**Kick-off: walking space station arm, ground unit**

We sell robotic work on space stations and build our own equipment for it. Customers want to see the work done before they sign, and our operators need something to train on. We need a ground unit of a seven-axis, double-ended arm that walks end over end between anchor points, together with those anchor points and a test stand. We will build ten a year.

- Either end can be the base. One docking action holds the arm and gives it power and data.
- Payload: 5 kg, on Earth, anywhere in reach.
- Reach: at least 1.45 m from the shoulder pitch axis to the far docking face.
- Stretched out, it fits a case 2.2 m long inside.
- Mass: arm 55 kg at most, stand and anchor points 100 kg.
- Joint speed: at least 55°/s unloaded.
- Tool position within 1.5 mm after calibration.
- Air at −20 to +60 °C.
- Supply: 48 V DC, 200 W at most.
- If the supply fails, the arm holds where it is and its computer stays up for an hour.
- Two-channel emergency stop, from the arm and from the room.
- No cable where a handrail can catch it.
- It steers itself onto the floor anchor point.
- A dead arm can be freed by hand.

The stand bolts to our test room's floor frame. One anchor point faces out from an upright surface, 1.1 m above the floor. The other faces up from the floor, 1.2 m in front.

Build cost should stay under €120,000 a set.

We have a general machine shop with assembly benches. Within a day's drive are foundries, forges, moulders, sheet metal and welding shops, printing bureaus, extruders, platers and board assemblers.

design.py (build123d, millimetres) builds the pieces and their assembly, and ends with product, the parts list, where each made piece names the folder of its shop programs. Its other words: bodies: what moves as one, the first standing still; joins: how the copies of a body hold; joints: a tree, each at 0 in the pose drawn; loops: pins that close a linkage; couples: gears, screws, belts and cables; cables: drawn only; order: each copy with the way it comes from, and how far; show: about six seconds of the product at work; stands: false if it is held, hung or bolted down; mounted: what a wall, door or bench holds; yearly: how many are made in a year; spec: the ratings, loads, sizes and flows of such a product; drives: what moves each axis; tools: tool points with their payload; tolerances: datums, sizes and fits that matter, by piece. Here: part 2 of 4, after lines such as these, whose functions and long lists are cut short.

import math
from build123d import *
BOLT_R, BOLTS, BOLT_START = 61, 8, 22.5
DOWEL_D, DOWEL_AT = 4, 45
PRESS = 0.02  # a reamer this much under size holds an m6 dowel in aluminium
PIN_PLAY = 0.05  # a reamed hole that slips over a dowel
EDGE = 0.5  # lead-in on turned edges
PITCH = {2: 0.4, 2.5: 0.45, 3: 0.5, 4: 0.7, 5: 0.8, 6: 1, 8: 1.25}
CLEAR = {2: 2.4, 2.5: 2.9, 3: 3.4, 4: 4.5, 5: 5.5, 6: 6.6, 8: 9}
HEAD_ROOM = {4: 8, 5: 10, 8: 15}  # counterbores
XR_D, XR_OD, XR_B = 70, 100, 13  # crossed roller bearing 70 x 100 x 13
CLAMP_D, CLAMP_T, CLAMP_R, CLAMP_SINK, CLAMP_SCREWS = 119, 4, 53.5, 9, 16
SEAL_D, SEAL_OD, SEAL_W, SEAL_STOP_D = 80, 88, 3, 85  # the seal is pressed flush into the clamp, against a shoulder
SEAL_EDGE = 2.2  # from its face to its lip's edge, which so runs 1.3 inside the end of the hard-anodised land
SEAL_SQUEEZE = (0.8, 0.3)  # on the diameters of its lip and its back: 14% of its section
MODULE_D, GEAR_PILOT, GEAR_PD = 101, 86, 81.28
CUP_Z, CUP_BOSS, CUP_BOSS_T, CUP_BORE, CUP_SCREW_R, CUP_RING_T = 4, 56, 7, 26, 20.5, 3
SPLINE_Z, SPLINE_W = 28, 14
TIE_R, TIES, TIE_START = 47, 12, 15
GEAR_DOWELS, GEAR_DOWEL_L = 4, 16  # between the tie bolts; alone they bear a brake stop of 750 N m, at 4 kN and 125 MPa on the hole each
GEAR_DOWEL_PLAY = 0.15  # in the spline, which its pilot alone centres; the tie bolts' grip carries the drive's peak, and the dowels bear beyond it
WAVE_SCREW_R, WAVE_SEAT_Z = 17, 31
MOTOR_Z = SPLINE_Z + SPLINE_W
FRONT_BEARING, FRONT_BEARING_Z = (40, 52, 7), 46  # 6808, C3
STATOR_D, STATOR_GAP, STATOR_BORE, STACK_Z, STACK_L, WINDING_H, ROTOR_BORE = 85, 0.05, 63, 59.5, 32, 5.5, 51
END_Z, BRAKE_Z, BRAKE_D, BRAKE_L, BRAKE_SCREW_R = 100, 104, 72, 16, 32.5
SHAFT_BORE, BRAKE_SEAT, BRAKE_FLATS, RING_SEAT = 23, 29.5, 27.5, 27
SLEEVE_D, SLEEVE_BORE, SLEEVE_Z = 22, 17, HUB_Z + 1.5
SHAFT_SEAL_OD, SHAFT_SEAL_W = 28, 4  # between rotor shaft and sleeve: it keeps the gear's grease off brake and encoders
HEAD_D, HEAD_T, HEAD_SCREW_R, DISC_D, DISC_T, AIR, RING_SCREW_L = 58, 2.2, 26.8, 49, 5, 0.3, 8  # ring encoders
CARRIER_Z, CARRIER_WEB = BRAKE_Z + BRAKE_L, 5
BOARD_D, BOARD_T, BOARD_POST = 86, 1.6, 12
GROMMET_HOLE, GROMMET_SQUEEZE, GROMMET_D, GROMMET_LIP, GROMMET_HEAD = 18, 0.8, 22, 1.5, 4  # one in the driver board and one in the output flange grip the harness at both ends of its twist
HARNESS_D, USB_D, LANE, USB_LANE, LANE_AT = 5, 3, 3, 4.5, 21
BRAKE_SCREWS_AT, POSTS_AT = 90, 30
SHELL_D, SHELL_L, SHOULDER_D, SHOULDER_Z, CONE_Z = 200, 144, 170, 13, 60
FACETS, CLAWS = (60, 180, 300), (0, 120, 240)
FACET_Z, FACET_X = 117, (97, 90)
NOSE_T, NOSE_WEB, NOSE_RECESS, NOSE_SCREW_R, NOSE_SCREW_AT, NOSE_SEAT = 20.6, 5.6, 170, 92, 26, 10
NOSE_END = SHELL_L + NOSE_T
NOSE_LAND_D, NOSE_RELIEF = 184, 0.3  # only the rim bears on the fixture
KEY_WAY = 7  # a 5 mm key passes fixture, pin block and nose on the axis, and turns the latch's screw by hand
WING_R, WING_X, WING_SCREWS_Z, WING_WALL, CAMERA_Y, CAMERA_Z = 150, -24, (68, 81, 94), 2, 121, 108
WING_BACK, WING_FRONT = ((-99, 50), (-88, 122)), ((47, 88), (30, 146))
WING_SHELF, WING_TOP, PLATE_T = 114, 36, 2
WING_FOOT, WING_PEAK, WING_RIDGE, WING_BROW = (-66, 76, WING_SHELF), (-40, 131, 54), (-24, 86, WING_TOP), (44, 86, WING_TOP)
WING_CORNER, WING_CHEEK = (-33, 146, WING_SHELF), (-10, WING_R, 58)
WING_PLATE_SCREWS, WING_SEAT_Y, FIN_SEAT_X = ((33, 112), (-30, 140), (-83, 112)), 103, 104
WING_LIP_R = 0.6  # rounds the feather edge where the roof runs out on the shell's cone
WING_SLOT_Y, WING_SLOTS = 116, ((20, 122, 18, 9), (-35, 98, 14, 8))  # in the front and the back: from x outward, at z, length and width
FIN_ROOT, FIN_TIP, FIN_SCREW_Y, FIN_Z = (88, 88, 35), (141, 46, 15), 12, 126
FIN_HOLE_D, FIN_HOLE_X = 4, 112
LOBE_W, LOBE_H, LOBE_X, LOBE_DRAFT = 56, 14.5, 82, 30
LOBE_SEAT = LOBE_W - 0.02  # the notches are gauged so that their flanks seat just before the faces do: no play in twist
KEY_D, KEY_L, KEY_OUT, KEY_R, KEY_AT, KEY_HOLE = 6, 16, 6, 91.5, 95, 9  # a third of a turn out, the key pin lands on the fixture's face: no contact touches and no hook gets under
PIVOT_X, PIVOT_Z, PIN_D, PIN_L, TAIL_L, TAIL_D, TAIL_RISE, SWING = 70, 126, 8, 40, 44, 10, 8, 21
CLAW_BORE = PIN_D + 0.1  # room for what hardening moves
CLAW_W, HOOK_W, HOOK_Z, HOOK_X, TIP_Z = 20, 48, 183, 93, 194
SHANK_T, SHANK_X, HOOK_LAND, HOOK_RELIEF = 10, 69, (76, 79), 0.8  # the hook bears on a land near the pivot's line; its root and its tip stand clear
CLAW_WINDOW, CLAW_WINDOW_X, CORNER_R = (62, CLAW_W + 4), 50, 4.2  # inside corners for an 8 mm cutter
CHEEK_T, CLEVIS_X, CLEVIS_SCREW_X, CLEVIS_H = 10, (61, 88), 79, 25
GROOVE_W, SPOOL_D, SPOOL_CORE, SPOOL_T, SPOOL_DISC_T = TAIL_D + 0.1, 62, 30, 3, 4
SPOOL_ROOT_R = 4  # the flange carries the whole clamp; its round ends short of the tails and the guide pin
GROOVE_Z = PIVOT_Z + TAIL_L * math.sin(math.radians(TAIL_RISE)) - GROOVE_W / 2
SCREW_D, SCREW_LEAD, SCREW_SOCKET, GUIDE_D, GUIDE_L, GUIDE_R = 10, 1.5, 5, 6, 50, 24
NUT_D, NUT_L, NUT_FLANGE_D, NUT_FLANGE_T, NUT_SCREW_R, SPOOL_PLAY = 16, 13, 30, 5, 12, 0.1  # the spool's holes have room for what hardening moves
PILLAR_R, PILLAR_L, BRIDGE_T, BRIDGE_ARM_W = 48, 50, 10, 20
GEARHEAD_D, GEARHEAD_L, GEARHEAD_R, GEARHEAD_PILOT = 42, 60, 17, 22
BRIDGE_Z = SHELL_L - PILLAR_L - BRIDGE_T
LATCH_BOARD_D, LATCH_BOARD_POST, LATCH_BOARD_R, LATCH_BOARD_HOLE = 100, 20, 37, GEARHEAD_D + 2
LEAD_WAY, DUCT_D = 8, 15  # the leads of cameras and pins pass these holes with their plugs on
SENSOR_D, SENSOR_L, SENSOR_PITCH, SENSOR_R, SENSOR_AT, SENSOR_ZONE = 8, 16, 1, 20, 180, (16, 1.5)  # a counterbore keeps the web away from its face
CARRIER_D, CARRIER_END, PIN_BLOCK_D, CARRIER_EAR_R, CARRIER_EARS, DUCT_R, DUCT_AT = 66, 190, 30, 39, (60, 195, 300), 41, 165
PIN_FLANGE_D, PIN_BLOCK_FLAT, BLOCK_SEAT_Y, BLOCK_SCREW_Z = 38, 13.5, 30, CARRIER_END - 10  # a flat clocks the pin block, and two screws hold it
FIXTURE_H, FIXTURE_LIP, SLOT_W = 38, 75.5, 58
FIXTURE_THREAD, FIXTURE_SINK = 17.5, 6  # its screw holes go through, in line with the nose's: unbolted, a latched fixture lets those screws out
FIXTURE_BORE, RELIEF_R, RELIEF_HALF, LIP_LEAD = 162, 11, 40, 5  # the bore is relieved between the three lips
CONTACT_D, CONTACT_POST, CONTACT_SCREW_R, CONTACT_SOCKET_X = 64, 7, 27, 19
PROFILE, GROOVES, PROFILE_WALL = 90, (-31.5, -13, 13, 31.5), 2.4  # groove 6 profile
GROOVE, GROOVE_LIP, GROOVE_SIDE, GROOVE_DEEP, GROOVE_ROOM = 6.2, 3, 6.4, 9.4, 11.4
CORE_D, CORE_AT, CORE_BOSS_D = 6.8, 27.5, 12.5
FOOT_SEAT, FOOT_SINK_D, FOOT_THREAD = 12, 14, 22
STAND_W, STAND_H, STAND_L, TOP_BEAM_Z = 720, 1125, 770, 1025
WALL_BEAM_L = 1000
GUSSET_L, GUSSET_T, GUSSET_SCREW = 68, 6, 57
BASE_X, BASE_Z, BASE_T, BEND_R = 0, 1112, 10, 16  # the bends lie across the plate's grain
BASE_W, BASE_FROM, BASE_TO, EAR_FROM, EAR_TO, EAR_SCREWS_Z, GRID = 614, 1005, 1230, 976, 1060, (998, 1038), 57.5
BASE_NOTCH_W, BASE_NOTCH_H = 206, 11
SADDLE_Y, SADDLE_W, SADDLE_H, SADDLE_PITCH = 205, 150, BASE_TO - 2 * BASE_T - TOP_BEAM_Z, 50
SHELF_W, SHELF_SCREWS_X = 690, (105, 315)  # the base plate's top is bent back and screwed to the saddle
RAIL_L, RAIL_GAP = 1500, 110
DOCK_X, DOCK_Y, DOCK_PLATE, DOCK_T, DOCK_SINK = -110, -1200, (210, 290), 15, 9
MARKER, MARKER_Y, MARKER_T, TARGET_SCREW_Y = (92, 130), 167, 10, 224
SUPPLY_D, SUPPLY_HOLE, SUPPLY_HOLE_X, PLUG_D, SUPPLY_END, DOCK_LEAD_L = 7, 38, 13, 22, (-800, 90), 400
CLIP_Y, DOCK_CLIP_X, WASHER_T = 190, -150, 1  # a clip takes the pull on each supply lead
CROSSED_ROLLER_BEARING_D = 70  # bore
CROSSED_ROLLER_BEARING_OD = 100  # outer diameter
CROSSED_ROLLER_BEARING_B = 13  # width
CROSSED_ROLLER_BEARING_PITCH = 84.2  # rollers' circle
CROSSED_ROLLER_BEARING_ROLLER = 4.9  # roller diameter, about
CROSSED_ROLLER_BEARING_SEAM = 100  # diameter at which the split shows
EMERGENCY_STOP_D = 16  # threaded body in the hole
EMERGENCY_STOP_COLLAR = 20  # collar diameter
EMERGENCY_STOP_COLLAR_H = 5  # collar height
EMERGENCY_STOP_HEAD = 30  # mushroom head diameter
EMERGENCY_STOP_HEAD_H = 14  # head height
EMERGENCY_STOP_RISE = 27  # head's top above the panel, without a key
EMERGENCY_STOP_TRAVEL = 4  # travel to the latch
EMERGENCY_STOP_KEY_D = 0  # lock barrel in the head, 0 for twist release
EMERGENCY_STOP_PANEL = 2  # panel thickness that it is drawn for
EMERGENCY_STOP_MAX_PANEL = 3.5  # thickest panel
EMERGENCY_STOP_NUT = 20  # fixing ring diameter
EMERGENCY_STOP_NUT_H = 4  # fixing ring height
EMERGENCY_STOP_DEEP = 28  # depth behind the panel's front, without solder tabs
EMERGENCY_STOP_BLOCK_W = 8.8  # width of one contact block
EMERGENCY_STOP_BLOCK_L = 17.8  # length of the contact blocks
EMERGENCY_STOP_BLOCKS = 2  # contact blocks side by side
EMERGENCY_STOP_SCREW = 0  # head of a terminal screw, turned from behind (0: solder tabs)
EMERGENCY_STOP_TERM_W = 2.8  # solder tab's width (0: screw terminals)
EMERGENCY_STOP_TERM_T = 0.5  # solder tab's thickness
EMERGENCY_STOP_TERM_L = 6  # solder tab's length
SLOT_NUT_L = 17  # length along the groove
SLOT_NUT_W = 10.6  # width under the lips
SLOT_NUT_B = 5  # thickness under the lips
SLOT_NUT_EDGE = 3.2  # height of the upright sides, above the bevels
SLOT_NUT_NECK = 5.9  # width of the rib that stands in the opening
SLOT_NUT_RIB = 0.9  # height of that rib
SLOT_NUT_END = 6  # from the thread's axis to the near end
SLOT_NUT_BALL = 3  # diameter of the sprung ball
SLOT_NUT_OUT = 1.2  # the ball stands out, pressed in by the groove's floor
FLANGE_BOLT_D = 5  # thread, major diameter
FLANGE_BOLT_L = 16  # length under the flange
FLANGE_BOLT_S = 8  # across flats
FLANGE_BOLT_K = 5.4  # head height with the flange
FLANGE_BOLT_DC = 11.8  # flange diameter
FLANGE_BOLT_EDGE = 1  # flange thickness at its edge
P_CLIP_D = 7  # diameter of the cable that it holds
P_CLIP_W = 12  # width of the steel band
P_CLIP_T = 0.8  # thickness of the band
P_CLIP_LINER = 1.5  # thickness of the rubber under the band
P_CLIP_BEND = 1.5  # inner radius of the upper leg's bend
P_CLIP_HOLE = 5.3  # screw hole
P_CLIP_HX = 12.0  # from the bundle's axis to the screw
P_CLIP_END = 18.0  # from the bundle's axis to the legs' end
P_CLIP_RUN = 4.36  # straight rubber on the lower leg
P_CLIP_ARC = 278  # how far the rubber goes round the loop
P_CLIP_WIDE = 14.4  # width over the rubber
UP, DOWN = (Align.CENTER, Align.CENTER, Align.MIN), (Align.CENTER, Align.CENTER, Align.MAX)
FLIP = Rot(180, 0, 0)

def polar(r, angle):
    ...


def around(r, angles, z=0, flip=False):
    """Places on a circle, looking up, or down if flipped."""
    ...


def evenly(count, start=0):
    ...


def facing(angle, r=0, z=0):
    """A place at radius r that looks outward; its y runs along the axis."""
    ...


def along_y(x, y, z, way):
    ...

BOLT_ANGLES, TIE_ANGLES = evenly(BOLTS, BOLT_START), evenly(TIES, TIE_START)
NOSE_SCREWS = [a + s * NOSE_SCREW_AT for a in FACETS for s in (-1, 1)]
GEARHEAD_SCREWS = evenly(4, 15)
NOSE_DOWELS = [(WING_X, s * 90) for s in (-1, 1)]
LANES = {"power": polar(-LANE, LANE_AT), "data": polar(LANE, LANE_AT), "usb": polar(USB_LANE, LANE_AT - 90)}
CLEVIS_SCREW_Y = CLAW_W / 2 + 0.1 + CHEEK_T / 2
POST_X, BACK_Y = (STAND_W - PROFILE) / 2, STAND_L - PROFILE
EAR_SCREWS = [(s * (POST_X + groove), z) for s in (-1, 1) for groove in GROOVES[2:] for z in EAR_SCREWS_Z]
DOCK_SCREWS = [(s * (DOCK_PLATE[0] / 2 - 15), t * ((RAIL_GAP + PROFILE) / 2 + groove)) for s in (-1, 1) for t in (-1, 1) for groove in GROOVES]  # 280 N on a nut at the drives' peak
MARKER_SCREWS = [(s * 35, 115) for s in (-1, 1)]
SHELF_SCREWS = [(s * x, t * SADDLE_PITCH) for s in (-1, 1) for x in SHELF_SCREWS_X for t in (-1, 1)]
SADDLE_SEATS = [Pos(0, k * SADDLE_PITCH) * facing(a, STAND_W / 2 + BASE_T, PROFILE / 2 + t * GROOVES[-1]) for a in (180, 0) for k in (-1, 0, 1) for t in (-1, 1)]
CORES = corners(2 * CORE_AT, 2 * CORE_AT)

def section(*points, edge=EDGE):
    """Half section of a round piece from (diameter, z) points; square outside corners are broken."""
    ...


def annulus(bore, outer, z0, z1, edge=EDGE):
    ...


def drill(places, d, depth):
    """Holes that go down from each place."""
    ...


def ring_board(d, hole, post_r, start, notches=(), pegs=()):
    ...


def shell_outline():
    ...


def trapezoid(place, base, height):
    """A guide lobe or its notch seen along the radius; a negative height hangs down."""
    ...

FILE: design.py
def make_nose_ring():
    with BuildPart() as nose:
        revolve(section((0, SHELL_L), (SHELL_D, SHELL_L), (SHELL_D, NOSE_END), (NOSE_LAND_D, NOSE_END), (NOSE_LAND_D - 2, NOSE_END - NOSE_RELIEF), (NOSE_RECESS, NOSE_END - NOSE_RELIEF),
                        (NOSE_RECESS, SHELL_L + NOSE_WEB), (0, SHELL_L + NOSE_WEB)), Axis.Z)
        with BuildSketch(Plane.XY.offset(SHELL_L)):
            with PolarLocations(FACET_X[1] + 10, 3, FACETS[0]):
                Rectangle(20, SHELL_D / 2)
            with PolarLocations(CLAW_WINDOW_X, 3):
                RectangleRounded(*CLAW_WINDOW, CORNER_R)  # the claws' windows
        extrude(amount=NOSE_T, mode=Mode.SUBTRACT)
        for a in FACETS:
            extrude(trapezoid(facing(a, 60, NOSE_END), LOBE_SEAT, NOSE_WEB - NOSE_T), amount=40, dir=(*polar(1, a), 0), mode=Mode.SUBTRACT)
        drill(around(NOSE_SCREW_R, NOSE_SCREWS, NOSE_END), CLEAR[5], NOSE_T)
        drill(around(NOSE_SCREW_R, NOSE_SCREWS, NOSE_END), HEAD_ROOM[5], NOSE_T - NOSE_SEAT)
        drill([Pos(x, y, SHELL_L) * FLIP for x, y in NOSE_DOWELS], DOWEL_D + PIN_PLAY, 7)
        drill([Rot(0, 0, a) * Pos(CLEVIS_SCREW_X, s * CLEVIS_SCREW_Y, SHELL_L) * FLIP for a in CLAWS for s in (-1, 1)], 4, NOSE_WEB)
        for r, angles, d in ((PILLAR_R, FACETS, 5), (CARRIER_EAR_R, CARRIER_EARS, 3), (DUCT_R, [DUCT_AT], DUCT_D), (SENSOR_R, [SENSOR_AT], SENSOR_D), (0, [0], KEY_WAY)):
            drill(around(r, angles, SHELL_L + NOSE_WEB), d, NOSE_WEB)
        drill(around(SENSOR_R, [SENSOR_AT], SHELL_L, flip=True), *SENSOR_ZONE)
        drill(around(KEY_R, [-KEY_AT], NOSE_END), KEY_D - PRESS, KEY_L - KEY_OUT + 1)
    return nose.part


def make_claw():
    """Drawn spread, in the grapple's frame: the hook lies under the fixture's lip, the tail in the spool's groove."""
    inner, clear = SHANK_X - SHANK_T, HOOK_Z + HOOK_RELIEF
    tail = polar(TAIL_L, 180 - TAIL_RISE)
    with BuildPart() as claw:
        with BuildSketch(Plane.XZ) as side:
            with BuildLine():
                Polyline((PIVOT_X + SHANK_T / 2, PIVOT_Z), (SHANK_X, NOSE_END), (SHANK_X, clear), (HOOK_LAND[0] - 2, clear), (HOOK_LAND[0], HOOK_Z), (HOOK_LAND[1], HOOK_Z), (HOOK_X, clear), (HOOK_X, HOOK_Z + 5),
                         (HOOK_X - 9, TIP_Z), (inner + 7, TIP_Z), (inner, HOOK_Z + 1), (inner, NOSE_END), (PIVOT_X - SHANK_T / 2, PIVOT_Z), close=True)
            make_face()
            with Locations((PIVOT_X, PIVOT_Z)):
                Circle(9)
                with Locations(tail):
                    Circle(TAIL_D / 2)
                with Locations(Rot(0, 0, 180 - TAIL_RISE)):
                    Polygon((0, -5.5), (TAIL_L - 12, -3), (TAIL_L, -3), (TAIL_L, 3), (TAIL_L - 12, 3), (0, 5.5), align=None)
            offset(amount=CORNER_R)
            offset(amount=-CORNER_R)
            with Locations((PIVOT_X, PIVOT_Z)):
                Circle(CLAW_BORE / 2, mode=Mode.SUBTRACT)
        extrude(amount=HOOK_W / 2, both=True)
        with Locations((0, CLAW_W / 2 + 20, HOOK_Z - 7), (0, -CLAW_W / 2 - 20, HOOK_Z - 7)):
            Box(SHELL_D, 40, 80, align=DOWN, mode=Mode.SUBTRACT)
    return claw.part


def make_claw_clevis():
    width, top = CLAW_W + 0.2 + 2 * CHEEK_T, SHELL_L - CLEVIS_H
    with BuildPart() as clevis:
        with BuildSketch(Plane.XY.offset(top)) as plan:
            with Locations((sum(CLEVIS_X) / 2, 0)):
                Rectangle(CLEVIS_X[1] - CLEVIS_X[0], width)
            fillet(plan.vertices().group_by(Axis.X)[0], 4)
            fillet(plan.vertices().group_by(Axis.X)[-1], CHEEK_T)  # clears the shell's bosses
            with Locations((PIVOT_X - 6, 0)):
                RectangleRounded(40, CLAW_W + 0.2, CORNER_R, mode=Mode.SUBTRACT)
        extrude(amount=SHELL_L - top)
        drill([Pos(CLEVIS_SCREW_X, s * CLEVIS_SCREW_Y, SHELL_L) for s in (-1, 1)], CLEAR[4], SHELL_L - top)
        drill([along_y(PIVOT_X, width / 2, PIVOT_Z, 1)], PIN_D - PRESS, width)
    return clevis.part


def make_latch_spool():
    top, bottom = GROOVE_Z - SPOOL_T, GROOVE_Z + GROOVE_W
    with BuildPart() as spool:
        revolve(section((NUT_D + SPOOL_PLAY, top), (SPOOL_D, top), (SPOOL_D, GROOVE_Z), (SPOOL_CORE, GROOVE_Z), (SPOOL_CORE, bottom), (NUT_D + SPOOL_PLAY, bottom)), Axis.Z)
        fillet(spool.faces().filter_by(Plane.XY).sort_by(Axis.Z)[1].inner_wires()[0].edges(), SPOOL_ROOT_R)
        drill(around(NUT_SCREW_R, CLAWS, bottom), CLEAR[3], bottom - top)
        drill(around(GUIDE_R, FACETS[:1], GROOVE_Z), GUIDE_D + SPOOL_PLAY, SPOOL_T)
    return spool.part


def make_spool_disc():
    top = GROOVE_Z + GROOVE_W
    with BuildPart() as disc:
        revolve(annulus(SCREW_D + 2, SPOOL_D, top, top + SPOOL_DISC_T), Axis.Z)
        drill(around(NUT_SCREW_R, CLAWS, top + SPOOL_DISC_T), 3, SPOOL_DISC_T)
        drill(around(GUIDE_R, FACETS[:1], top + SPOOL_DISC_T), GUIDE_D + 0.5, SPOOL_DISC_T)
    return disc.part


def make_latch_bridge():
    with BuildPart() as bridge:
        with BuildSketch() as star:
            Circle(GEARHEAD_D / 2 + 6)
            with PolarLocations(PILLAR_R / 2, 3, FACETS[0]):
                SlotCenterToCenter(PILLAR_R, BRIDGE_ARM_W)
            fillet(star.vertices().filter_by(lambda v: Vector(v).length < LATCH_BOARD_R), 5)
        extrude(amount=BRIDGE_T)
        for r, angles, d in ((0, [0], GEARHEAD_PILOT + 0.5), (PILLAR_R, FACETS, CLEAR[5]), (GEARHEAD_R, GEARHEAD_SCREWS, CLEAR[4]), (LATCH_BOARD_R, FACETS, 3), (GUIDE_R, FACETS[:1], GUIDE_D - PRESS)):
            drill(around(r, angles, BRIDGE_T), d, BRIDGE_T)
    return bridge.part


def make_grapple_board():
    return ring_board(LATCH_BOARD_D, LATCH_BOARD_HOLE, LATCH_BOARD_R, FACETS[0])


BLOCK_SEATS = [along_y(0, s * BLOCK_SEAT_Y, BLOCK_SCREW_Z, s) for s in (-1, 1)]


def pin_block_plan(gap=0):
    with BuildSketch(Plane.XY.offset(CARRIER_END - 6)) as plan:
        Circle(PIN_BLOCK_D / 2 + gap)
        with Locations((PIN_BLOCK_FLAT + gap, 0)):
            Rectangle(5, PIN_BLOCK_D, align=(Align.MIN, Align.CENTER), mode=Mode.SUBTRACT)
    return plan.sketch


def make_contact_carrier():
    seat = SHELL_L + NOSE_WEB
    with BuildPart() as carrier:
        with Locations((0, 0, seat)):
            Cylinder(CARRIER_D / 2, CARRIER_END - seat, align=UP)
        chamfer(carrier.edges().sort_by(Axis.Z)[-1], 3)
        for width, height, mode in ((DUCT_D + 4, 27, Mode.ADD), (DUCT_D, 25, Mode.SUBTRACT)):  # duct for the leads
            with BuildSketch(Plane.XY.offset(seat)):
                with PolarLocations(DUCT_R / 2, 1, DUCT_AT):
                    SlotCenterToCenter(DUCT_R, width)
            extrude(amount=height, mode=mode)
        with BuildSketch(Plane.XY.offset(seat)):
            with Locations(*[Rot(0, 0, a) * Pos(CARRIER_EAR_R - 4, 0) for a in CARRIER_EARS]):
                SlotCenterToCenter(8, 9)
        extrude(amount=3)
        drill([Pos(0, 0, CARRIER_END - 6)], CARRIER_D - 5, CARRIER_END)
        with Locations(*BLOCK_SEATS):
            Cylinder(5, BLOCK_SEAT_Y - PIN_FLANGE_D / 2, align=DOWN)
            Cylinder(5, 2, align=UP)
            Cylinder(3.2, 4, align=UP, mode=Mode.SUBTRACT)
        drill(BLOCK_SEATS, CLEAR[3], BLOCK_SEAT_Y)
        extrude(pin_block_plan(0.15), amount=6, mode=Mode.SUBTRACT)
        drill(around(CARRIER_EAR_R, CARRIER_EARS, seat + 3), CLEAR[3], 3)
    return carrier.part


def wing_plan(inset=0):
    with BuildSketch() as plan:
        with BuildLine():
            back, front = [Vector(*b) + (Vector(*b) - Vector(*a)) * 0.5 for a, b in (WING_BACK, WING_FRONT)]
            Polyline(WING_BACK[0], back, (back.X, 180), (front.X, 180), front, WING_FRONT[0], (WING_FRONT[0][0], WING_BACK[0][1]), close=True)
        make_face()
        Circle(WING_R, mode=Mode.INTERSECT)
        if inset:
            offset(amount=-inset)
    return plan.sketch


def wing_body(inset):
    """The faceted form of the +y wing, or the room inside it."""
    heart = Vector(0, CAMERA_Y, WING_SHELF)
    facets = ((WING_FOOT, WING_PEAK, WING_CORNER), (WING_FOOT, WING_PEAK, WING_RIDGE), (WING_RIDGE, WING_PEAK, WING_BROW), (WING_BROW, WING_CHEEK, (*WING_FRONT[1], 102)))
    plan = wing_plan(inset)
    with BuildPart() as body:
        extrude(Pos(0, 0, WING_TOP - 10) * plan, amount=WING_SHELF + inset - WING_TOP + 10, dir=(0, 0, 1))
        for a, b, c in facets:
            normal = (Vector(b) - Vector(a)).cross(Vector(c) - Vector(a))
            split(bisect_by=Plane(a, z_dir=normal * math.copysign(1, normal.dot(heart - Vector(a)))).offset(inset), keep=Keep.TOP)
        extrude(Pos(0, 0, WING_SHELF + inset) * plan, amount=SHELL_L - PLATE_T - WING_SHELF, dir=(0, 0, 1))
    return body.part


def make_left_wing():
    outside, bottom = wing_body(0), SHELL_L - PLATE_T
    with BuildPart() as bosses:
        with Locations(*[along_y(WING_X, WING_R, z, 1) for z in WING_SCREWS_Z]):
            Cylinder(6, WING_R - 80, align=DOWN)
        with Locations(*[(x, y, bottom) for x, y in WING_PLATE_SCREWS]):
            Cylinder(5.5, 13, align=DOWN)
        add(outside, mode=Mode.INTERSECT)
    with BuildPart() as wing:
        add(outside)
        add(wing_body(WING_WALL), mode=Mode.SUBTRACT)
        add(bosses.part)
        revolve(shell_outline(), Axis.Z, mode=Mode.SUBTRACT)
        roof_edges = wing.faces().filter_by(GeomType.CONE)[0].edges().sort_by(SortBy.LENGTH)[-2:]
        fillet(roof_edges.sort_by(Axis.Z)[0], WING_LIP_R)
        drill([along_y(WING_X, WING_R, z, 1) for z in WING_SCREWS_Z], CLEAR[4], WING_R)
        drill([along_y(WING_X, WING_R, z, 1) for z in WING_SCREWS_Z], HEAD_ROOM[4], WING_R - WING_SEAT_Y)
        drill([Pos(x, y, bottom) for x, y in WING_PLATE_SCREWS], 2.3, 10)
        for x, z, length, width in WING_SLOTS:
            with BuildSketch(Plane.YZ.offset(x)):
                with Locations((WING_SLOT_Y, z)):
                    SlotOverall(length, width)
            extrude(amount=math.copysign(WING_R, x), mode=Mode.SUBTRACT)
    return wing.part


def make_right_wing():
    left = make_left_wing()
    with BuildPart() as wing:
        add(left)
        mirror(about=Plane.XZ, mode=Mode.REPLACE)
    return wing.part


def make_camera_plate():
    plan = wing_plan()
    with BuildPart() as plate:
        with BuildSketch() as sheet:
            add(plan)
            Circle(SHELL_D / 2 + 0.4, mode=Mode.SUBTRACT)
            fillet(sheet.vertices(), 1.5)
            with Locations(*WING_PLATE_SCREWS):
                Circle(1.6, mode=Mode.SUBTRACT)
            with Locations((0, CAMERA_Y)):
                Circle(8.25, mode=Mode.SUBTRACT)
                with PolarLocations(12, 2):
                    Circle(CLEAR[2.5] / 2, mode=Mode.SUBTRACT)
        extrude(amount=PLATE_T)
    return plate.part


def make_fin():
    with BuildPart() as fin:
        for x, width, thick in (FIN_ROOT, FIN_TIP):
            with BuildSketch(facing(0, x, FIN_Z)):
                RectangleRounded(width, thick, 2)
        loft()
        revolve(shell_outline(), Axis.Z, mode=Mode.SUBTRACT)
        holes = [facing(0, FIN_TIP[0], FIN_Z) * Pos(s * FIN_SCREW_Y, 0) for s in (-1, 1)]
        drill(holes, CLEAR[4], FIN_TIP[0])
        drill(holes, HEAD_ROOM[4], FIN_TIP[0] - FIN_SEAT_X)
        drill([Pos(FIN_HOLE_X, s * FIN_SCREW_Y, FIN_Z) for s in (-1, 1)], FIN_HOLE_D, FIN_ROOT[2])
    return fin.part


# ================================================================ fixtures and stand
def make_fixture_ring():
    with BuildPart() as lobe:
        extrude(trapezoid(facing(0, LOBE_X, FIXTURE_H), LOBE_W, LOBE_H), amount=SHELL_D / 2 - LOBE_X, dir=(1, 0, 0))
        split(bisect_by=Plane((LOBE_X, 0, FIXTURE_H), z_dir=(1, 0, -math.tan(math.radians(LOBE_DRAFT)))), keep=Keep.TOP)
        Cylinder(SHELL_D / 2, 2 * FIXTURE_H, align=UP, mode=Mode.INTERSECT)
    with BuildPart() as ring:
        Cylinder(SHELL_D / 2, FIXTURE_H, align=UP)
        with PolarLocations(0, 3, FACETS[0]):
            add(lobe.part)
        with BuildSketch():
            Circle(FIXTURE_LIP)
            for a in FACETS:
                SlotArc(CenterArc((0, 0), FIXTURE_BORE / 2 - RELIEF_R, a - RELIEF_HALF, 2 * RELIEF_HALF), 2 * RELIEF_R)
        extrude(amount=FIXTURE_H, mode=Mode.SUBTRACT)
        with Locations((0, 0, FIXTURE_H)):
            Cone(FIXTURE_LIP, FIXTURE_LIP + LIP_LEAD, LIP_LEAD, align=DOWN, mode=Mode.SUBTRACT)  # lead-in on the lips
        with PolarLocations(SHELL_D / 2 - 15, 3):
            Box(50, SLOT_W, NOSE_END + FIXTURE_H - HOOK_Z, align=UP, mode=Mode.SUBTRACT)  # the hooks reach in here
        drill(around(NOSE_SCREW_R, NOSE_SCREWS, flip=True), 8, FIXTURE_THREAD)
        drill(around(NOSE_SCREW_R, NOSE_SCREWS, FIXTURE_H), 8 - PITCH[8], FIXTURE_H)
        drill(around(NOSE_SCREW_R, NOSE_SCREWS, FIXTURE_H), HEAD_ROOM[5], FIXTURE_SINK)
        drill(around(KEY_R, [KEY_AT], FIXTURE_H), KEY_HOLE, KEY_OUT + 1)
    return ring.part


def make_contact_board():
    with BuildPart() as board:
        with BuildSketch():
            Circle(CONTACT_D / 2)
            Circle(KEY_WAY / 2, mode=Mode.SUBTRACT)
            with PolarLocations(CONTACT_SCREW_R, 3, FACETS[0]):
                Circle(1.6, mode=Mode.SUBTRACT)
        extrude(amount=BOARD_T)
    return board.part


def fixture_holes(seat, thick):
    drill([seat * p for p in around(NOSE_SCREW_R, NOSE_SCREWS)], CLEAR[8], thick)
    drill([seat * p for p in around(CONTACT_SCREW_R, FACETS)], 3, thick)
    drill([seat * Pos(SUPPLY_HOLE_X, 0)], SUPPLY_HOLE, thick)


BASE_GRID = [(s * (i + 2.5) * GRID, BASE_Z + j * GRID) for s in (-1, 1) for i in range(3) for j in (-1, 0, 1)]


def mirrored(half):
    """A plate's outline from the corners on its +x side; all but those of its first edge are rounded."""
    with BuildSketch() as outline:
        with BuildLine():
            Polyline(*half, *[(-x, y) for x, y in half[::-1]], close=True)
        make_face()
        fillet(outline.vertices().filter_by(lambda v: abs(v.Y - half[0][1]) > 1), 6)
    return outline.sketch


BEND_FROM = BASE_TO - BASE_T - BEND_R


def base_front():
    return mirrored([(BASE_W / 2, BEND_FROM), (BASE_W / 2, EAR_TO), (STAND_W / 2, EAR_TO), (STAND_W / 2, EAR_FROM), (STAND_W / 2 - 66, EAR_FROM), (STAND_W / 2 - 66, BASE_FROM),
                     (BASE_NOTCH_W / 2, BASE_FROM), (BASE_NOTCH_W / 2 - BASE_NOTCH_H, BASE_FROM + BASE_NOTCH_H)])


def base_shelf():
    near, far = SADDLE_Y - SADDLE_W / 2, SADDLE_Y + SADDLE_W / 2
    return mirrored([(BASE_W / 2, BEND_R), (BASE_W / 2, near), (SHELF_W / 2, near), (SHELF_W / 2, far)])


def make_base_plate():
    front, shelf = base_front(), base_shelf()
    with BuildPart() as plate:
        extrude(front, amount=BASE_T, dir=(0, 0, 1))
        with BuildSketch(Plane((0, BEND_FROM, -BEND_R), x_dir=(0, 1, 0), z_dir=(1, 0, 0))):
            Circle(BEND_R + BASE_T)
            Circle(BEND_R, mode=Mode.SUBTRACT)
            Rectangle(BEND_R + BASE_T, BEND_R + BASE_T, align=Align.MIN, mode=Mode.INTERSECT)
        extrude(amount=BASE_W / 2, both=True)
        extrude(along_y(0, BASE_TO - BASE_T, 0, 1) * shelf, amount=BASE_T, dir=(0, 1, 0))
        drill([along_y(x, BASE_TO, -SADDLE_Y - y, 1) for x, y in SHELF_SCREWS], CLEAR[8], BASE_T)
        drill([Pos(x, z, BASE_T) for x, z in EAR_SCREWS], CLEAR[6], BASE_T)
        drill([Pos(x, z, BASE_T) for x, z in BASE_GRID], 8, BASE_T)  # M8 grid
        fixture_holes(Pos(BASE_X, BASE_Z, BASE_T) * Rot(0, 0, -90), BASE_T)
    return plate.part


def make_saddle():
    """Bridges the two top beams, and takes the arm's moment from the base plate."""
    with BuildPart() as saddle:
        with BuildSketch(Plane.XZ):
            RectangleRounded(STAND_W + 2 * BASE_T, 2 * (SADDLE_H + BASE_T), BEND_R + BASE_T)
            RectangleRounded(STAND_W, 2 * SADDLE_H, BEND_R, mode=Mode.SUBTRACT)
            Rectangle(2 * STAND_W, 2 * SADDLE_H, align=(Align.CENTER, Align.MIN), mode=Mode.INTERSECT)
        extrude(amount=SADDLE_W / 2, both=True)
        drill(SADDLE_SEATS, CLEAR[6], BASE_T)
        drill([Pos(x, y, SADDLE_H + BASE_T) for x, y in SHELF_SCREWS], 8, BASE_T)
    return saddle.part


def make_dock_plate():
    with BuildPart() as plate:
        with BuildSketch():
            RectangleRounded(*DOCK_PLATE, 4)
        extrude(amount=DOCK_T)
        fixture_holes(Pos(0, 0, DOCK_T), DOCK_T)
        drill(around(NOSE_SCREW_R, NOSE_SCREWS, flip=True), HEAD_ROOM[8], DOCK_SINK)
        drill([Pos(x, y, DOCK_T) for x, y in DOCK_SCREWS], CLEAR[6], DOCK_T)
        drill([Rot(0, 0, a) * Pos(x, y, DOCK_T) for a in (0, 180) for x, y in MARKER_SCREWS], 5, DOCK_T)
    return plate.part


def make_marker_plate():
    """Carries the printed target that one of the grapple's cameras steers by."""
    with BuildPart() as plate:
        with BuildSketch():
            with Locations((0, MARKER_Y)):
                RectangleRounded(*MARKER, 3)
        extrude(amount=MARKER_T)
        drill([Pos(x, y, MARKER_T) for x, y in MARKER_SCREWS], CLEAR[5], MARKER_T)
        drill([Pos(0, TARGET_SCREW_Y, MARKER_T)], 5, MARKER_T)  # a black screw holds the target's outer edge
    return plate.part

def profile_section():
    """90 x 90 hollow profile with four grooves a side, for groove 6 nuts, and a core hole in each corner."""
    side, floor = GROOVE_ROOM / 2, GROOVE_ROOM / 2 - GROOVE_DEEP + GROOVE_SIDE
    half = [(GROOVE / 2, 0), (GROOVE / 2, GROOVE_LIP), (side, GROOVE_LIP), (side, GROOVE_SIDE), (floor, GROOVE_DEEP)]
    wall = [(side + PROFILE_WALL, 0), (side + PROFILE_WALL, GROOVE_SIDE + 1), (floor + 1, GROOVE_DEEP + PROFILE_WALL)]
    sides = [Rot(0, 0, a) * Pos(0, -PROFILE / 2) for a in evenly(4)]
    grooves = [place * Pos(x, 0) for place in sides for x in GROOVES]
    with BuildSketch() as room:
        Rectangle(PROFILE - 2 * GROOVE_LIP, PROFILE - 2 * GROOVE_LIP)
        with Locations(*grooves):
            Polygon(*wall, *[(-x, y) for x, y in wall[::-1]], align=None, mode=Mode.SUBTRACT)
        with Locations(*[place * Pos(s * sum(GROOVES[2:]) / 2, 0) for place in sides for s in (-1, 1)]):
            Rectangle(GROOVE, 2 * GROOVE_SIDE + 2, mode=Mode.SUBTRACT)  # the rib between two grooves is solid
        with GridLocations(PROFILE, PROFILE, 2, 2):
            Rectangle(PROFILE - 2 * CORE_AT, PROFILE - 2 * CORE_AT, mode=Mode.SUBTRACT)
        with Locations(*CORES):
            Circle(CORE_BOSS_D / 2, mode=Mode.SUBTRACT)
    with BuildSketch() as profile:
        Rectangle(PROFILE, PROFILE)
        chamfer(profile.vertices(), 1)
        with Locations(*grooves):
            Polygon(*half, *[(-x, y) for x, y in half[::-1]], align=None, mode=Mode.SUBTRACT)
        add(room.sketch, mode=Mode.SUBTRACT)
        with Locations(*CORES):
            Circle(CORE_D / 2, mode=Mode.SUBTRACT)
    return profile.sketch


def beam(length, posts=()):
    """A cut of the profile; where a post stands on its -y side, four screws go through that wall."""
    with BuildPart() as cut:
        extrude(profile_section(), amount=length, dir=(0, 0, 1))
        for z in posts:
            holes = [along_y(x, PROFILE / 2, z + y, 1) for x, y in CORES]
            drill(holes, CLEAR[8], PROFILE)
            drill(holes, FOOT_SINK_D, PROFILE - FOOT_SEAT)
    return cut.part


def make_post():
    cut = beam(STAND_H - PROFILE)
    with BuildPart() as post:
        add(cut)
        drill([Pos(x, y) * FLIP for x, y in CORES], 8, FOOT_THREAD)
    return post.part


def make_floor_beam():
    return beam(BACK_Y, [PROFILE / 2])


def make_wall_beam():
    return beam(WALL_BEAM_L, [WALL_BEAM_L / 2 + s * POST_X for s in (-1, 1)])


def make_top_beam():
    return beam(STAND_L - 2 * PROFILE)


def make_cross_beam():
    return beam(STAND_W - 2 * PROFILE)


def make_floor_rail():
    return beam(RAIL_L)


GUSSET_SEATS = [p * Pos(0, groove) for p in (along_y(GUSSET_SCREW, GUSSET_T, 0, 1), Pos(0, GUSSET_SCREW) * facing(0, GUSSET_T)) for groove in GROOVES]


def gusset_section():
    with BuildSketch() as sketch:
        Polygon((0, 0), (GUSSET_L, 0), (GUSSET_L, GUSSET_T), (48, GUSSET_T), (GUSSET_T, 48), (GUSSET_T, GUSSET_L), (0, GUSSET_L), align=None)
        Polygon((GUSSET_T, GUSSET_T), (38, GUSSET_T), (38, GUSSET_T + 3), (GUSSET_T + 3, 38), (GUSSET_T, 38), align=None, mode=Mode.SUBTRACT)
    return sketch.sketch


def make_gusset():
    with BuildPart() as gusset:
        extrude(gusset_section(), amount=PROFILE / 2 - 1, both=True)
        drill(GUSSET_SEATS, CLEAR[6], GUSSET_T)
    return gusset.part


# ================================================================ bought parts
def turned(*points, holes=(), edge=EDGE):
    """A round bought part from its half section, with rows of holes (places, diameter, depth)."""
    with BuildPart() as part:
        revolve(section(*points, edge=edge), Axis.Z)
        for row in holes:
            drill(*row)
    return part.part


def ring_part(bore, outer, z0, z1, holes=()):
    return turned((bore, z0), (outer, z0), (outer, z1), (bore, z1), holes=holes)


def make_screw(name):
    """ISO 4762 cap, ISO 7380 button, ISO 10642 countersunk or pan-head tapping screw, by its name."""
    kind, size = name.split()
    d, length = map(float, size.lstrip("M").split("x"))
    head = {2: 3.8, 2.5: 4.5, 3: 5.5, 4: 7, 5: 8.5, 6: 10, 8: 13}.get(d)
    top = {"ISO4762": [(d, 0), (head, 0), (head or 0, 0.9 * d), ((head or 0) - 0.2 * d, d)], "ISO7380": [(d, 0), (1.9 * d, 0), (1.9 * d, 0.08 * d), (1.6 * d, 0.33 * d), (0.9 * d, 0.55 * d)],
           "ISO10642": [(d, -0.62 * d), (2.24 * d, 0)], "TAPPING": [(d, 0), (5.5, 0), (5.5, 1.3), (4, 2.2)]}[kind]
    with BuildPart() as screw:
        revolve(section((0, -length), (0.78 * d, -length), (d, 0.11 * d - length), *top, (0, top[-1][1]), edge=0), Axis.Z)
        with BuildSketch(Plane.XY.offset(top[-1][1])):
            RegularPolygon(0.4 * d if kind == "ISO4762" else 0.3 * d, 6, major_radius=False)
        extrude(amount=-0.45 * d, mode=Mode.SUBTRACT)
    return screw.part


def make_set_screw(d, length):
    with BuildPart() as screw:
        revolve(section((0, -length), (0.76 * d, -length), (d, 0.12 * d - length), (d, 0), (0, 0), edge=0), Axis.Z)
        with BuildSketch():
            RegularPolygon(d / 4, 6, major_radius=False)
        extrude(amount=-d, mode=Mode.SUBTRACT)
    return screw.part


def make_nut(d, flats, height):
    with BuildPart() as nut:
        with BuildSketch():
            RegularPolygon(flats / 2, 6, major_radius=False, rotation=30)
            Circle(d / 2, mode=Mode.SUBTRACT)
        extrude(amount=height)
    return nut.part


def make_dowel(d, length):
    return turned((0, 0), (d, 0), (d, length), (0, length))


def make_hardened_dowel(d, length):
    return turned((0, 0), (d - 0.9, 0), (d, 1.6), (d, length), (0, length))


def make_washer():
    with BuildPart() as washer:
        revolve(annulus(5.3, 10, 0, WASHER_T), Axis.Z)
    return washer.part


def make_standoff(d, length, stud, flats):
    with BuildPart() as standoff:
        with BuildSketch():
            RegularPolygon(flats / 2, 6, major_radius=False)
        extrude(amount=length)
        if stud:
            Cylinder(d / 2, stud, align=DOWN)
        drill([Pos(0, 0, length)], d, min(2 * d + 1, length - 1) if stud else length)
    return standoff.part


def make_slot_nut(d):
    low = SLOT_NUT_W / 2 - (SLOT_NUT_B - SLOT_NUT_EDGE)  # half the width of the underside, between 45 degree bevels
    with BuildPart() as nut:
        with BuildSketch(Plane.YZ.offset(-SLOT_NUT_END)):
            half = [(low, -SLOT_NUT_B), (SLOT_NUT_W / 2, -SLOT_NUT_EDGE), (SLOT_NUT_W / 2, 0), (SLOT_NUT_NECK / 2, 0), (SLOT_NUT_NECK / 2, SLOT_NUT_RIB)]
            Polygon(*half, *[(-x, y) for x, y in half[::-1]], align=None)
        extrude(amount=SLOT_NUT_L)
        with Locations((SLOT_NUT_L - SLOT_NUT_END - SLOT_NUT_BALL / 2 - 0.6, 0, SLOT_NUT_BALL / 2 - SLOT_NUT_B - SLOT_NUT_OUT)):
            Sphere(SLOT_NUT_BALL / 2)  # the sprung ball
        drill([Pos(0, 0, SLOT_NUT_RIB)], d, SLOT_NUT_RIB + SLOT_NUT_B)
    return nut.part


def make_flange_bolt():
    d, lead = FLANGE_BOLT_D, PITCH[FLANGE_BOLT_D]
    with BuildPart() as bolt:
        with BuildSketch():
            RegularPolygon(FLANGE_BOLT_S / 2, 6, major_radius=False)
        extrude(amount=FLANGE_BOLT_K)
        Cone(0.475 * FLANGE_BOLT_S + 1.732 * FLANGE_BOLT_K, 0.475 * FLANGE_BOLT_S, FLANGE_BOLT_K, align=UP, mode=Mode.INTERSECT)  # takes the top corners off
        revolve(section((0, -FLANGE_BOLT_L), (d - 1.4 * lead, -FLANGE_BOLT_L), (d, lead - FLANGE_BOLT_L), (d, 0), (FLANGE_BOLT_DC, 0), (FLANGE_BOLT_DC, FLANGE_BOLT_EDGE),
                        (FLANGE_BOLT_S - 1, 2 * FLANGE_BOLT_EDGE), (0, 2 * FLANGE_BOLT_EDGE), edge=0), Axis.Z)
    return bolt.part


def make_grommet():
    """Its groove lies from z = 0 to the board's thickness, and is drawn free. It is slit to each hole, and the squeeze shuts these on the strands"""
    top, groove = BOARD_T + GROMMET_HEAD, GROMMET_HOLE + GROMMET_SQUEEZE
    return turned((0, -GROMMET_LIP), (GROMMET_D, -GROMMET_LIP), (GROMMET_D, 0), (groove, 0), (groove, BOARD_T), (GROMMET_D, BOARD_T), (GROMMET_D, BOARD_T + GROMMET_LIP), (GROMMET_HOLE - 2, top), (0, top),
                  holes=[([Pos(*lane, top)], USB_D if name == "usb" else HARNESS_D, top + GROMMET_LIP) for name, lane in LANES.items()], edge=0)


def make_crossed_roller_bearing_outer_ring():
    p, h, c = CROSSED_ROLLER_BEARING_PITCH / 2, CROSSED_ROLLER_BEARING_ROLLER * 0.707, CROSSED_ROLLER_BEARING_B / 2
    with BuildPart() as ring:
        with BuildSketch(Plane.XZ):
            with BuildLine():  # the V is the rollers' track
                Polyline((p + 0.25, 0), (CROSSED_ROLLER_BEARING_OD / 2, 0), (CROSSED_ROLLER_BEARING_OD / 2, CROSSED_ROLLER_BEARING_B), (p + 0.25, CROSSED_ROLLER_BEARING_B), (p + 0.25, c + h), (p + 0.25 + h, c), (p + 0.25, c - h), close=True)
            make_face()
        revolve(axis=Axis.Z)
        chamfer(ring.edges().filter_by(GeomType.CIRCLE).group_by(SortBy.RADIUS)[-1], CROSSED_ROLLER_BEARING_B * 0.05)
        with BuildSketch(Plane.XZ):  # the seam, if this is the split ring
            with Locations((CROSSED_ROLLER_BEARING_SEAM / 2, c)):
                Rectangle(0.8, CROSSED_ROLLER_BEARING_B * 0.04)
        revolve(axis=Axis.Z, mode=Mode.SUBTRACT)
    return ring.part


def make_crossed_roller_bearing_inner_ring():
    p, h, c = CROSSED_ROLLER_BEARING_PITCH / 2, CROSSED_ROLLER_BEARING_ROLLER * 0.707, CROSSED_ROLLER_BEARING_B / 2
    with BuildPart() as ring:
        with BuildSketch(Plane.XZ):
            with BuildLine():  # the row of crossed rollers is drawn as one ridge on this ring
                Polyline((CROSSED_ROLLER_BEARING_D / 2, 0), (p - 0.25, 0), (p - 0.25, c - h), (p, c - h), (p + h, c), (p, c + h), (p - 0.25, c + h), (p - 0.25, CROSSED_ROLLER_BEARING_B), (CROSSED_ROLLER_BEARING_D / 2, CROSSED_ROLLER_BEARING_B), close=True)
            make_face()
        revolve(axis=Axis.Z)
        chamfer(ring.edges().filter_by(GeomType.CIRCLE).group_by(SortBy.RADIUS)[0], CROSSED_ROLLER_BEARING_B * 0.05)
        with BuildSketch(Plane.XZ):  # the seam, if this is the split ring
            with Locations((CROSSED_ROLLER_BEARING_SEAM / 2, c)):
                Rectangle(0.8, CROSSED_ROLLER_BEARING_B * 0.04)
        revolve(axis=Axis.Z, mode=Mode.SUBTRACT)
    return ring.part


def make_emergency_stop_body():
    with BuildPart() as body:
        Cylinder(EMERGENCY_STOP_COLLAR / 2, EMERGENCY_STOP_COLLAR_H, align=(Align.CENTER, Align.CENTER, Align.MIN))
        fillet(body.edges().group_by(Axis.Z)[-1], 1.2)
        Cylinder(EMERGENCY_STOP_D / 2, EMERGENCY_STOP_MAX_PANEL + EMERGENCY_STOP_NUT_H + 2, rotation=(180, 0, 0), align=(Align.CENTER, Align.CENTER, Align.MIN))
        with Locations((0, 0, EMERGENCY_STOP_COLLAR_H)):
            Cylinder(0.41 * EMERGENCY_STOP_D + 0.15, 2 * EMERGENCY_STOP_TRAVEL + 2, mode=Mode.SUBTRACT)  # the head's stem slides here
    return body.part


def make_emergency_stop_head():
    with BuildPart() as head:
        with Locations((0, 0, EMERGENCY_STOP_RISE - EMERGENCY_STOP_HEAD_H / 2)):
            Cylinder(EMERGENCY_STOP_HEAD / 2, EMERGENCY_STOP_HEAD_H)
        fillet(head.edges().group_by(Axis.Z)[-1], 0.5 * EMERGENCY_STOP_HEAD_H)
        fillet(head.edges().group_by(Axis.Z)[0], 1.5)
        with Locations((0, 0, EMERGENCY_STOP_COLLAR_H - 0.8)):
            Cylinder(0.41 * EMERGENCY_STOP_D, EMERGENCY_STOP_RISE - EMERGENCY_STOP_COLLAR_H - 2, align=(Align.CENTER, Align.CENTER, Align.MIN))
        if EMERGENCY_STOP_KEY_D:
            with Locations((0, 0, EMERGENCY_STOP_RISE - 1)):
                Cylinder(EMERGENCY_STOP_KEY_D / 2, 5, align=(Align.CENTER, Align.CENTER, Align.MIN))
            with Locations((0, 0, EMERGENCY_STOP_RISE + 4)):
                Box(2, 0.55 * EMERGENCY_STOP_KEY_D, 6, mode=Mode.SUBTRACT)  # keyway
        else:
            with BuildSketch(Plane.XY.offset(EMERGENCY_STOP_RISE)):  # arrows that show the way to turn
                for a in (0, 120, 240):
                    SlotArc(CenterArc((0, 0), 0.19 * EMERGENCY_STOP_HEAD, a, 60), 0.035 * EMERGENCY_STOP_HEAD)
                    with Locations(Location((0.19 * EMERGENCY_STOP_HEAD * math.cos(math.radians(a)), 0.19 * EMERGENCY_STOP_HEAD * math.sin(math.radians(a)), 0), (0, 0, a + 30))):
                        RegularPolygon(0.07 * EMERGENCY_STOP_HEAD, 3)
            extrude(amount=-0.7, mode=Mode.SUBTRACT)
    return head.part


def make_emergency_stop_nut():
    with BuildPart() as nut:
        with Locations((0, 0, -EMERGENCY_STOP_PANEL - EMERGENCY_STOP_NUT_H / 2)):
            Cylinder(EMERGENCY_STOP_NUT / 2, EMERGENCY_STOP_NUT_H)
            with PolarLocations(EMERGENCY_STOP_NUT / 2, 12):
                Cylinder(0.05 * EMERGENCY_STOP_NUT, EMERGENCY_STOP_NUT_H, mode=Mode.SUBTRACT)
            Cylinder(EMERGENCY_STOP_D / 2, EMERGENCY_STOP_NUT_H, mode=Mode.SUBTRACT)
    return nut.part


def make_emergency_stop_contacts():
    top = -EMERGENCY_STOP_MAX_PANEL - EMERGENCY_STOP_NUT_H - 2
    with BuildPart() as contacts:
        with Locations((0, 0, top - 3)):
            Box(EMERGENCY_STOP_COLLAR, EMERGENCY_STOP_COLLAR, 6)  # coupling on the body's end
        fillet(contacts.edges().filter_by(Axis.Z), 2)
        with Locations((0, 0, (top - 6 - EMERGENCY_STOP_DEEP) / 2)):
            with GridLocations(EMERGENCY_STOP_BLOCK_W, 0, EMERGENCY_STOP_BLOCKS, 1):
                Box(EMERGENCY_STOP_BLOCK_W - 0.3, EMERGENCY_STOP_BLOCK_L, EMERGENCY_STOP_DEEP + top - 6)
        if EMERGENCY_STOP_SCREW:
            with GridLocations(EMERGENCY_STOP_BLOCK_W, EMERGENCY_STOP_BLOCK_L, EMERGENCY_STOP_BLOCKS, 2):
                with Locations((0, 0, 8 - EMERGENCY_STOP_DEEP)):
                    Box(4.5, 12, 4.5, mode=Mode.SUBTRACT)  # the wire goes in at the block's end
            with GridLocations(EMERGENCY_STOP_BLOCK_W, EMERGENCY_STOP_BLOCK_L - 10, EMERGENCY_STOP_BLOCKS, 2):
                with Locations((0, 0, -EMERGENCY_STOP_DEEP)):
                    Cylinder(EMERGENCY_STOP_SCREW / 2 + 0.5, 6, mode=Mode.SUBTRACT)
                with Locations((0, 0, 2.2 - EMERGENCY_STOP_DEEP)):
                    Cylinder(EMERGENCY_STOP_SCREW / 2, 2.4)  # terminal screw, sunk
                with Locations((0, 0, 1 - EMERGENCY_STOP_DEEP)):
                    Box(EMERGENCY_STOP_SCREW, 1, 1.6, mode=Mode.SUBTRACT)
        else:
            with Locations((0, 0, -EMERGENCY_STOP_DEEP - EMERGENCY_STOP_TERM_L / 2)):
                with GridLocations(EMERGENCY_STOP_BLOCK_W, EMERGENCY_STOP_BLOCK_L - 1.6 * EMERGENCY_STOP_TERM_W, EMERGENCY_STOP_BLOCKS, 2):
                    Box(EMERGENCY_STOP_TERM_W, EMERGENCY_STOP_TERM_T, EMERGENCY_STOP_TERM_L)
    return contacts.part


def make_p_clip_band():
    r, b = P_CLIP_D / 2 + P_CLIP_LINER + P_CLIP_T / 2, P_CLIP_BEND + P_CLIP_T / 2  # to the middle of the band: the loop, the upper leg's bend
    zl, zu = r + P_CLIP_T / 2, 1.5 * P_CLIP_T + 0.2
    fall = math.asin((zl - zu - b) / (r + b))
    xb = (r + b) * math.cos(fall)
    deg = math.degrees(fall)
    with BuildPart() as band:
        with BuildLine(Plane.XZ) as path:
            Line((P_CLIP_END, P_CLIP_T / 2), (0, P_CLIP_T / 2))
            CenterArc((0, zl), r, -90, -270 - deg)
            CenterArc((xb, zu + b), b, 180 - deg, 90 + deg)
            Line((xb, zu), (P_CLIP_END, zu))
        with BuildSketch(Plane(origin=(P_CLIP_END, 0, P_CLIP_T / 2), x_dir=(0, 1, 0), z_dir=(-1, 0, 0))):
            Rectangle(P_CLIP_W, P_CLIP_T)
        sweep(path=path.line)
        with Locations((P_CLIP_HX, 0)):
            Cylinder(P_CLIP_HOLE / 2, 10, mode=Mode.SUBTRACT)
        fillet(band.edges().filter_by(Axis.Z).group_by(Axis.X)[-1], 0.4 * P_CLIP_W)  # the legs' rounded ends
    return band.part


def make_p_clip_liner():
    r = P_CLIP_D / 2 + P_CLIP_LINER  # the band's inside
    zl = r + P_CLIP_T
    with BuildPart() as liner:
        with BuildSketch(Plane.YZ) as channel:  # a channel that grips the band's edges
            with Locations((0, (P_CLIP_T + P_CLIP_LINER - 0.8) / 2)):
                Rectangle(P_CLIP_WIDE, P_CLIP_T + P_CLIP_LINER + 0.8)
            with Locations((0, P_CLIP_T / 2)):
                Rectangle(P_CLIP_W + 0.1, P_CLIP_T + 0.1, mode=Mode.SUBTRACT)
            with Locations((0, -0.5)):
                Rectangle(P_CLIP_W - 4, 1.2, mode=Mode.SUBTRACT)
        extrude(amount=P_CLIP_RUN)
        revolve(channel.sketch, axis=Axis((0, 0, zl), (0, 1, 0)), revolution_arc=P_CLIP_ARC)
        split(bisect_by=Plane.XY)  # the screw presses the lips flat on the face below
    return liner.part


def make_ball_outer_ring(bore, outer, width):
    mid, k = (bore + outer) / 2, (outer - bore) / 12
    lip = mid + 1.8 * k
    return turned((lip, 0), (outer, 0), (outer, width), (lip, width), (lip, width / 2 + 1.2 * k), (mid + 3.2 * k, width / 2), (lip, width / 2 - 1.2 * k), edge=EDGE * k * k)


def make_ball_inner_ring(bore, outer, width):
    # The row of balls is drawn as one ridge on this ring
    mid, k = (bore + outer) / 2, (outer - bore) / 12
    lip, low, high = mid - 1.8 * k, width / 2 - 1.5 * k, width / 2 + 1.5 * k
    return turned((bore, 0), (lip, 0), (lip, low), (mid + 1.2 * k, low), (mid + 3.1 * k, width / 2), (mid + 1.2 * k, high), (lip, high), (lip, width), (bore, width), edge=EDGE * k * k)


def make_shaft_seal():
    """Drawn free; its lip looks at the gear."""
    lip, outer = SLEEVE_D - 0.6, SHAFT_SEAL_OD + 0.2
    return turned((SHAFT_SEAL_OD - 0.4, SHAFT_SEAL_W), (outer, 0), (SHAFT_SEAL_OD - 2, 0), (SHAFT_SEAL_OD - 2, SHAFT_SEAL_W - 1), (SLEEVE_D + 2.5, SHAFT_SEAL_W - 1), (lip + 1.5, 0), (lip, 0), (SLEEVE_D + 1, SHAFT_SEAL_W))


def make_rotary_seal():
    """Drawn free, so that lip and back reach into what they press on."""
    front = -XR_B - CLAMP_T
    edge, back, lip, outer = front + SEAL_EDGE, front + SEAL_W, SEAL_D - SEAL_SQUEEZE[0], SEAL_OD + SEAL_SQUEEZE[1]
    return turned((outer, front), (outer, edge), (SEAL_OD - 0.4, back), (SEAL_OD - 2, back), (SEAL_OD - 2, front + 1), (SEAL_D + 3, front + 1), (SEAL_D + 1, back - 0.2), (lip, edge), (SEAL_D + 1.5, front), edge=0)


def make_circular_spline():
    # The fine teeth are drawn as smooth faces
    return turned((GEAR_PD + 0.2, SPLINE_Z - 2), (GEAR_PILOT - 0.02, SPLINE_Z - 2), (GEAR_PILOT - 0.02, SPLINE_Z), (MODULE_D, SPLINE_Z), (MODULE_D, MOTOR_Z), (GEAR_PILOT - 0.02, MOTOR_Z),
                  (GEAR_PILOT - 0.02, MOTOR_Z + 2), (GEAR_PD + 0.2, MOTOR_Z + 2), holes=[(around(TIE_R, TIE_ANGLES, MOTOR_Z), CLEAR[4], SPLINE_W), (around(TIE_R, evenly(GEAR_DOWELS), MOTOR_Z), DOWEL_D + GEAR_DOWEL_PLAY, SPLINE_W)])


def make_flexspline():
    cup, boss = GEAR_PD - 1.5, CUP_Z + CUP_BOSS_T
    return turned((CUP_BORE, CUP_Z), (CUP_BOSS, CUP_Z), (CUP_BOSS, CUP_Z + 0.5), (cup - 7, CUP_Z + 0.5), (cup, CUP_Z + 4), (cup, SPLINE_Z - 1), (GEAR_PD - 0.5, SPLINE_Z), (GEAR_PD - 0.5, MOTOR_Z), (cup - 2, MOTOR_Z),
                  (cup - 2, CUP_Z + 4.5), (cup - 8, CUP_Z + 1.5), (CUP_BOSS, CUP_Z + 1.5), (CUP_BOSS, boss), (CUP_BORE, boss), holes=[(around(CUP_SCREW_R, evenly(BOLTS), boss), CLEAR[8], CUP_BOSS_T)])


def make_wave_generator():
    # Drawn round, without its ellipse of a few tenths; the grooves mark the thin bearing round the plug
    d, hub, screws = GEAR_PD - 4, FRONT_BEARING[0] + 3.5, around(WAVE_SCREW_R, evenly(4), SPLINE_Z, flip=True)
    return turned((SHAFT_BORE, SPLINE_Z), (63, SPLINE_Z), (63, SPLINE_Z + 4), (71, SPLINE_Z + 4), (71, SPLINE_Z), (d, SPLINE_Z), (d, MOTOR_Z), (71, MOTOR_Z), (71, MOTOR_Z - 4), (63, MOTOR_Z - 4), (63, MOTOR_Z),
                  (hub, MOTOR_Z), (hub, FRONT_BEARING_Z - 0.2), (FRONT_BEARING[0], FRONT_BEARING_Z - 0.2), (FRONT_BEARING[0], MOTOR_Z + 1), (SHAFT_BORE, MOTOR_Z + 1),
                  holes=[(screws, CLEAR[3], SPLINE_W + 1), (screws, 6, WAVE_SEAT_Z - SPLINE_Z)])


def make_stator():
    return ring_part(STATOR_BORE, STATOR_D, STACK_Z, STACK_Z + STACK_L)


def make_windings():
    with BuildPart() as windings:
        for z in (STACK_Z - WINDING_H, STACK_Z + STACK_L):
            revolve(annulus(STATOR_BORE + 2.6, STATOR_D - 4.4, z, z + WINDING_H, 1.5), Axis.Z)
    return windings.part


def make_rotor():
    return ring_part(ROTOR_BORE, STATOR_BORE - 1.2, STACK_Z - 2, STACK_Z + STACK_L + 1)


def make_brake_body():
    return turned((39, BRAKE_Z), (BRAKE_D, BRAKE_Z), (BRAKE_D, CARRIER_Z), (39, CARRIER_Z), (39, BRAKE_Z + 5), (59, BRAKE_Z + 5), (59, BRAKE_Z + 1.8), (39, BRAKE_Z + 1.8),
                  holes=[(around(BRAKE_SCREW_R, evenly(3, BRAKE_SCREWS_AT), CARRIER_Z), CLEAR[3], BRAKE_L)])


def make_brake_disc():
    with BuildPart() as disc:
        revolve(section((0, BRAKE_Z + 1), (37, BRAKE_Z + 1), (37, BRAKE_Z + 1.9), (57, BRAKE_Z + 1.9), (57, BRAKE_Z + 4.9), (37, BRAKE_Z + 4.9), (37, BRAKE_Z + 11), (0, BRAKE_Z + 11)), Axis.Z)
        with BuildSketch(Plane.XY.offset(BRAKE_Z)):
            Circle(BRAKE_SEAT / 2)
            Rectangle(BRAKE_FLATS + 0.05, BRAKE_SEAT + 1, mode=Mode.INTERSECT)
        extrude(amount=BRAKE_L, mode=Mode.SUBTRACT)
    return disc.part


def make_encoder_ring(bore, collar=0):
    """A set screw holds it on its shoulder; the output's ring has a collar that reaches through the read head to the bearing."""
    foot = [(bore, -collar), (bore + 2.4, -collar), (bore + 2.4, 0)] if collar else [(bore, 0)]
    return turned(*foot, (DISC_D, 0), (DISC_D, DISC_T), (bore, DISC_T), holes=[([facing(90, DISC_D / 2, DISC_T / 2)], 3, DISC_D / 2)], edge=0.3)


def make_encoder_head():
    return ring_part(30, HEAD_D, 0, HEAD_T, holes=[(around(HEAD_SCREW_R, (0, 180), HEAD_T), CLEAR[2], HEAD_T)])


def make_screw_drive():
    """Brushless motor, planetary gearhead and thrust bearing; its face lies on z = 0."""
    return turned((0, -GEARHEAD_L), (GEARHEAD_D, -GEARHEAD_L), (GEARHEAD_D, 0), (GEARHEAD_PILOT, 0), (GEARHEAD_PILOT, 3), (SCREW_D + 0.06, 3), (SCREW_D + 0.06, -8), (16.1, -8), (16.1, -12.1), (0, -12.1),
                  holes=[(around(GEARHEAD_R, GEARHEAD_SCREWS), 4, 8)])


def make_drive_screw():
    end = SHELL_L - 2 - BRIDGE_Z
    with BuildPart() as screw:
        revolve(section((0, -12.05), (16, -12.05), (16, -8.05), (SCREW_D, -8.05), (SCREW_D, end), (0, end)), Axis.Z)
        with BuildSketch(Plane.XY.offset(end)):
            RegularPolygon(SCREW_SOCKET / 2, 6, major_radius=False)
        extrude(amount=-6, mode=Mode.SUBTRACT)
    return screw.part


def make_drive_nut():
    return turned((SCREW_D + 0.06, -NUT_FLANGE_T), (NUT_FLANGE_D, -NUT_FLANGE_T), (NUT_FLANGE_D, 0), (NUT_D, 0), (NUT_D, NUT_L), (SCREW_D + 0.06, NUT_L), holes=[(around(NUT_SCREW_R, CLAWS), CLEAR[3], NUT_FLANGE_T)])


def make_latch_sensor():
    # Drawn as one with its lock nut
    with BuildPart() as sensor:
        Cylinder(SENSOR_D / 2, SENSOR_L, align=UP)
        with BuildSketch(Plane.XY.offset(NOSE_WEB)):
            RegularPolygon(6.5, 6, major_radius=False)
        extrude(amount=4)
    return sensor.part
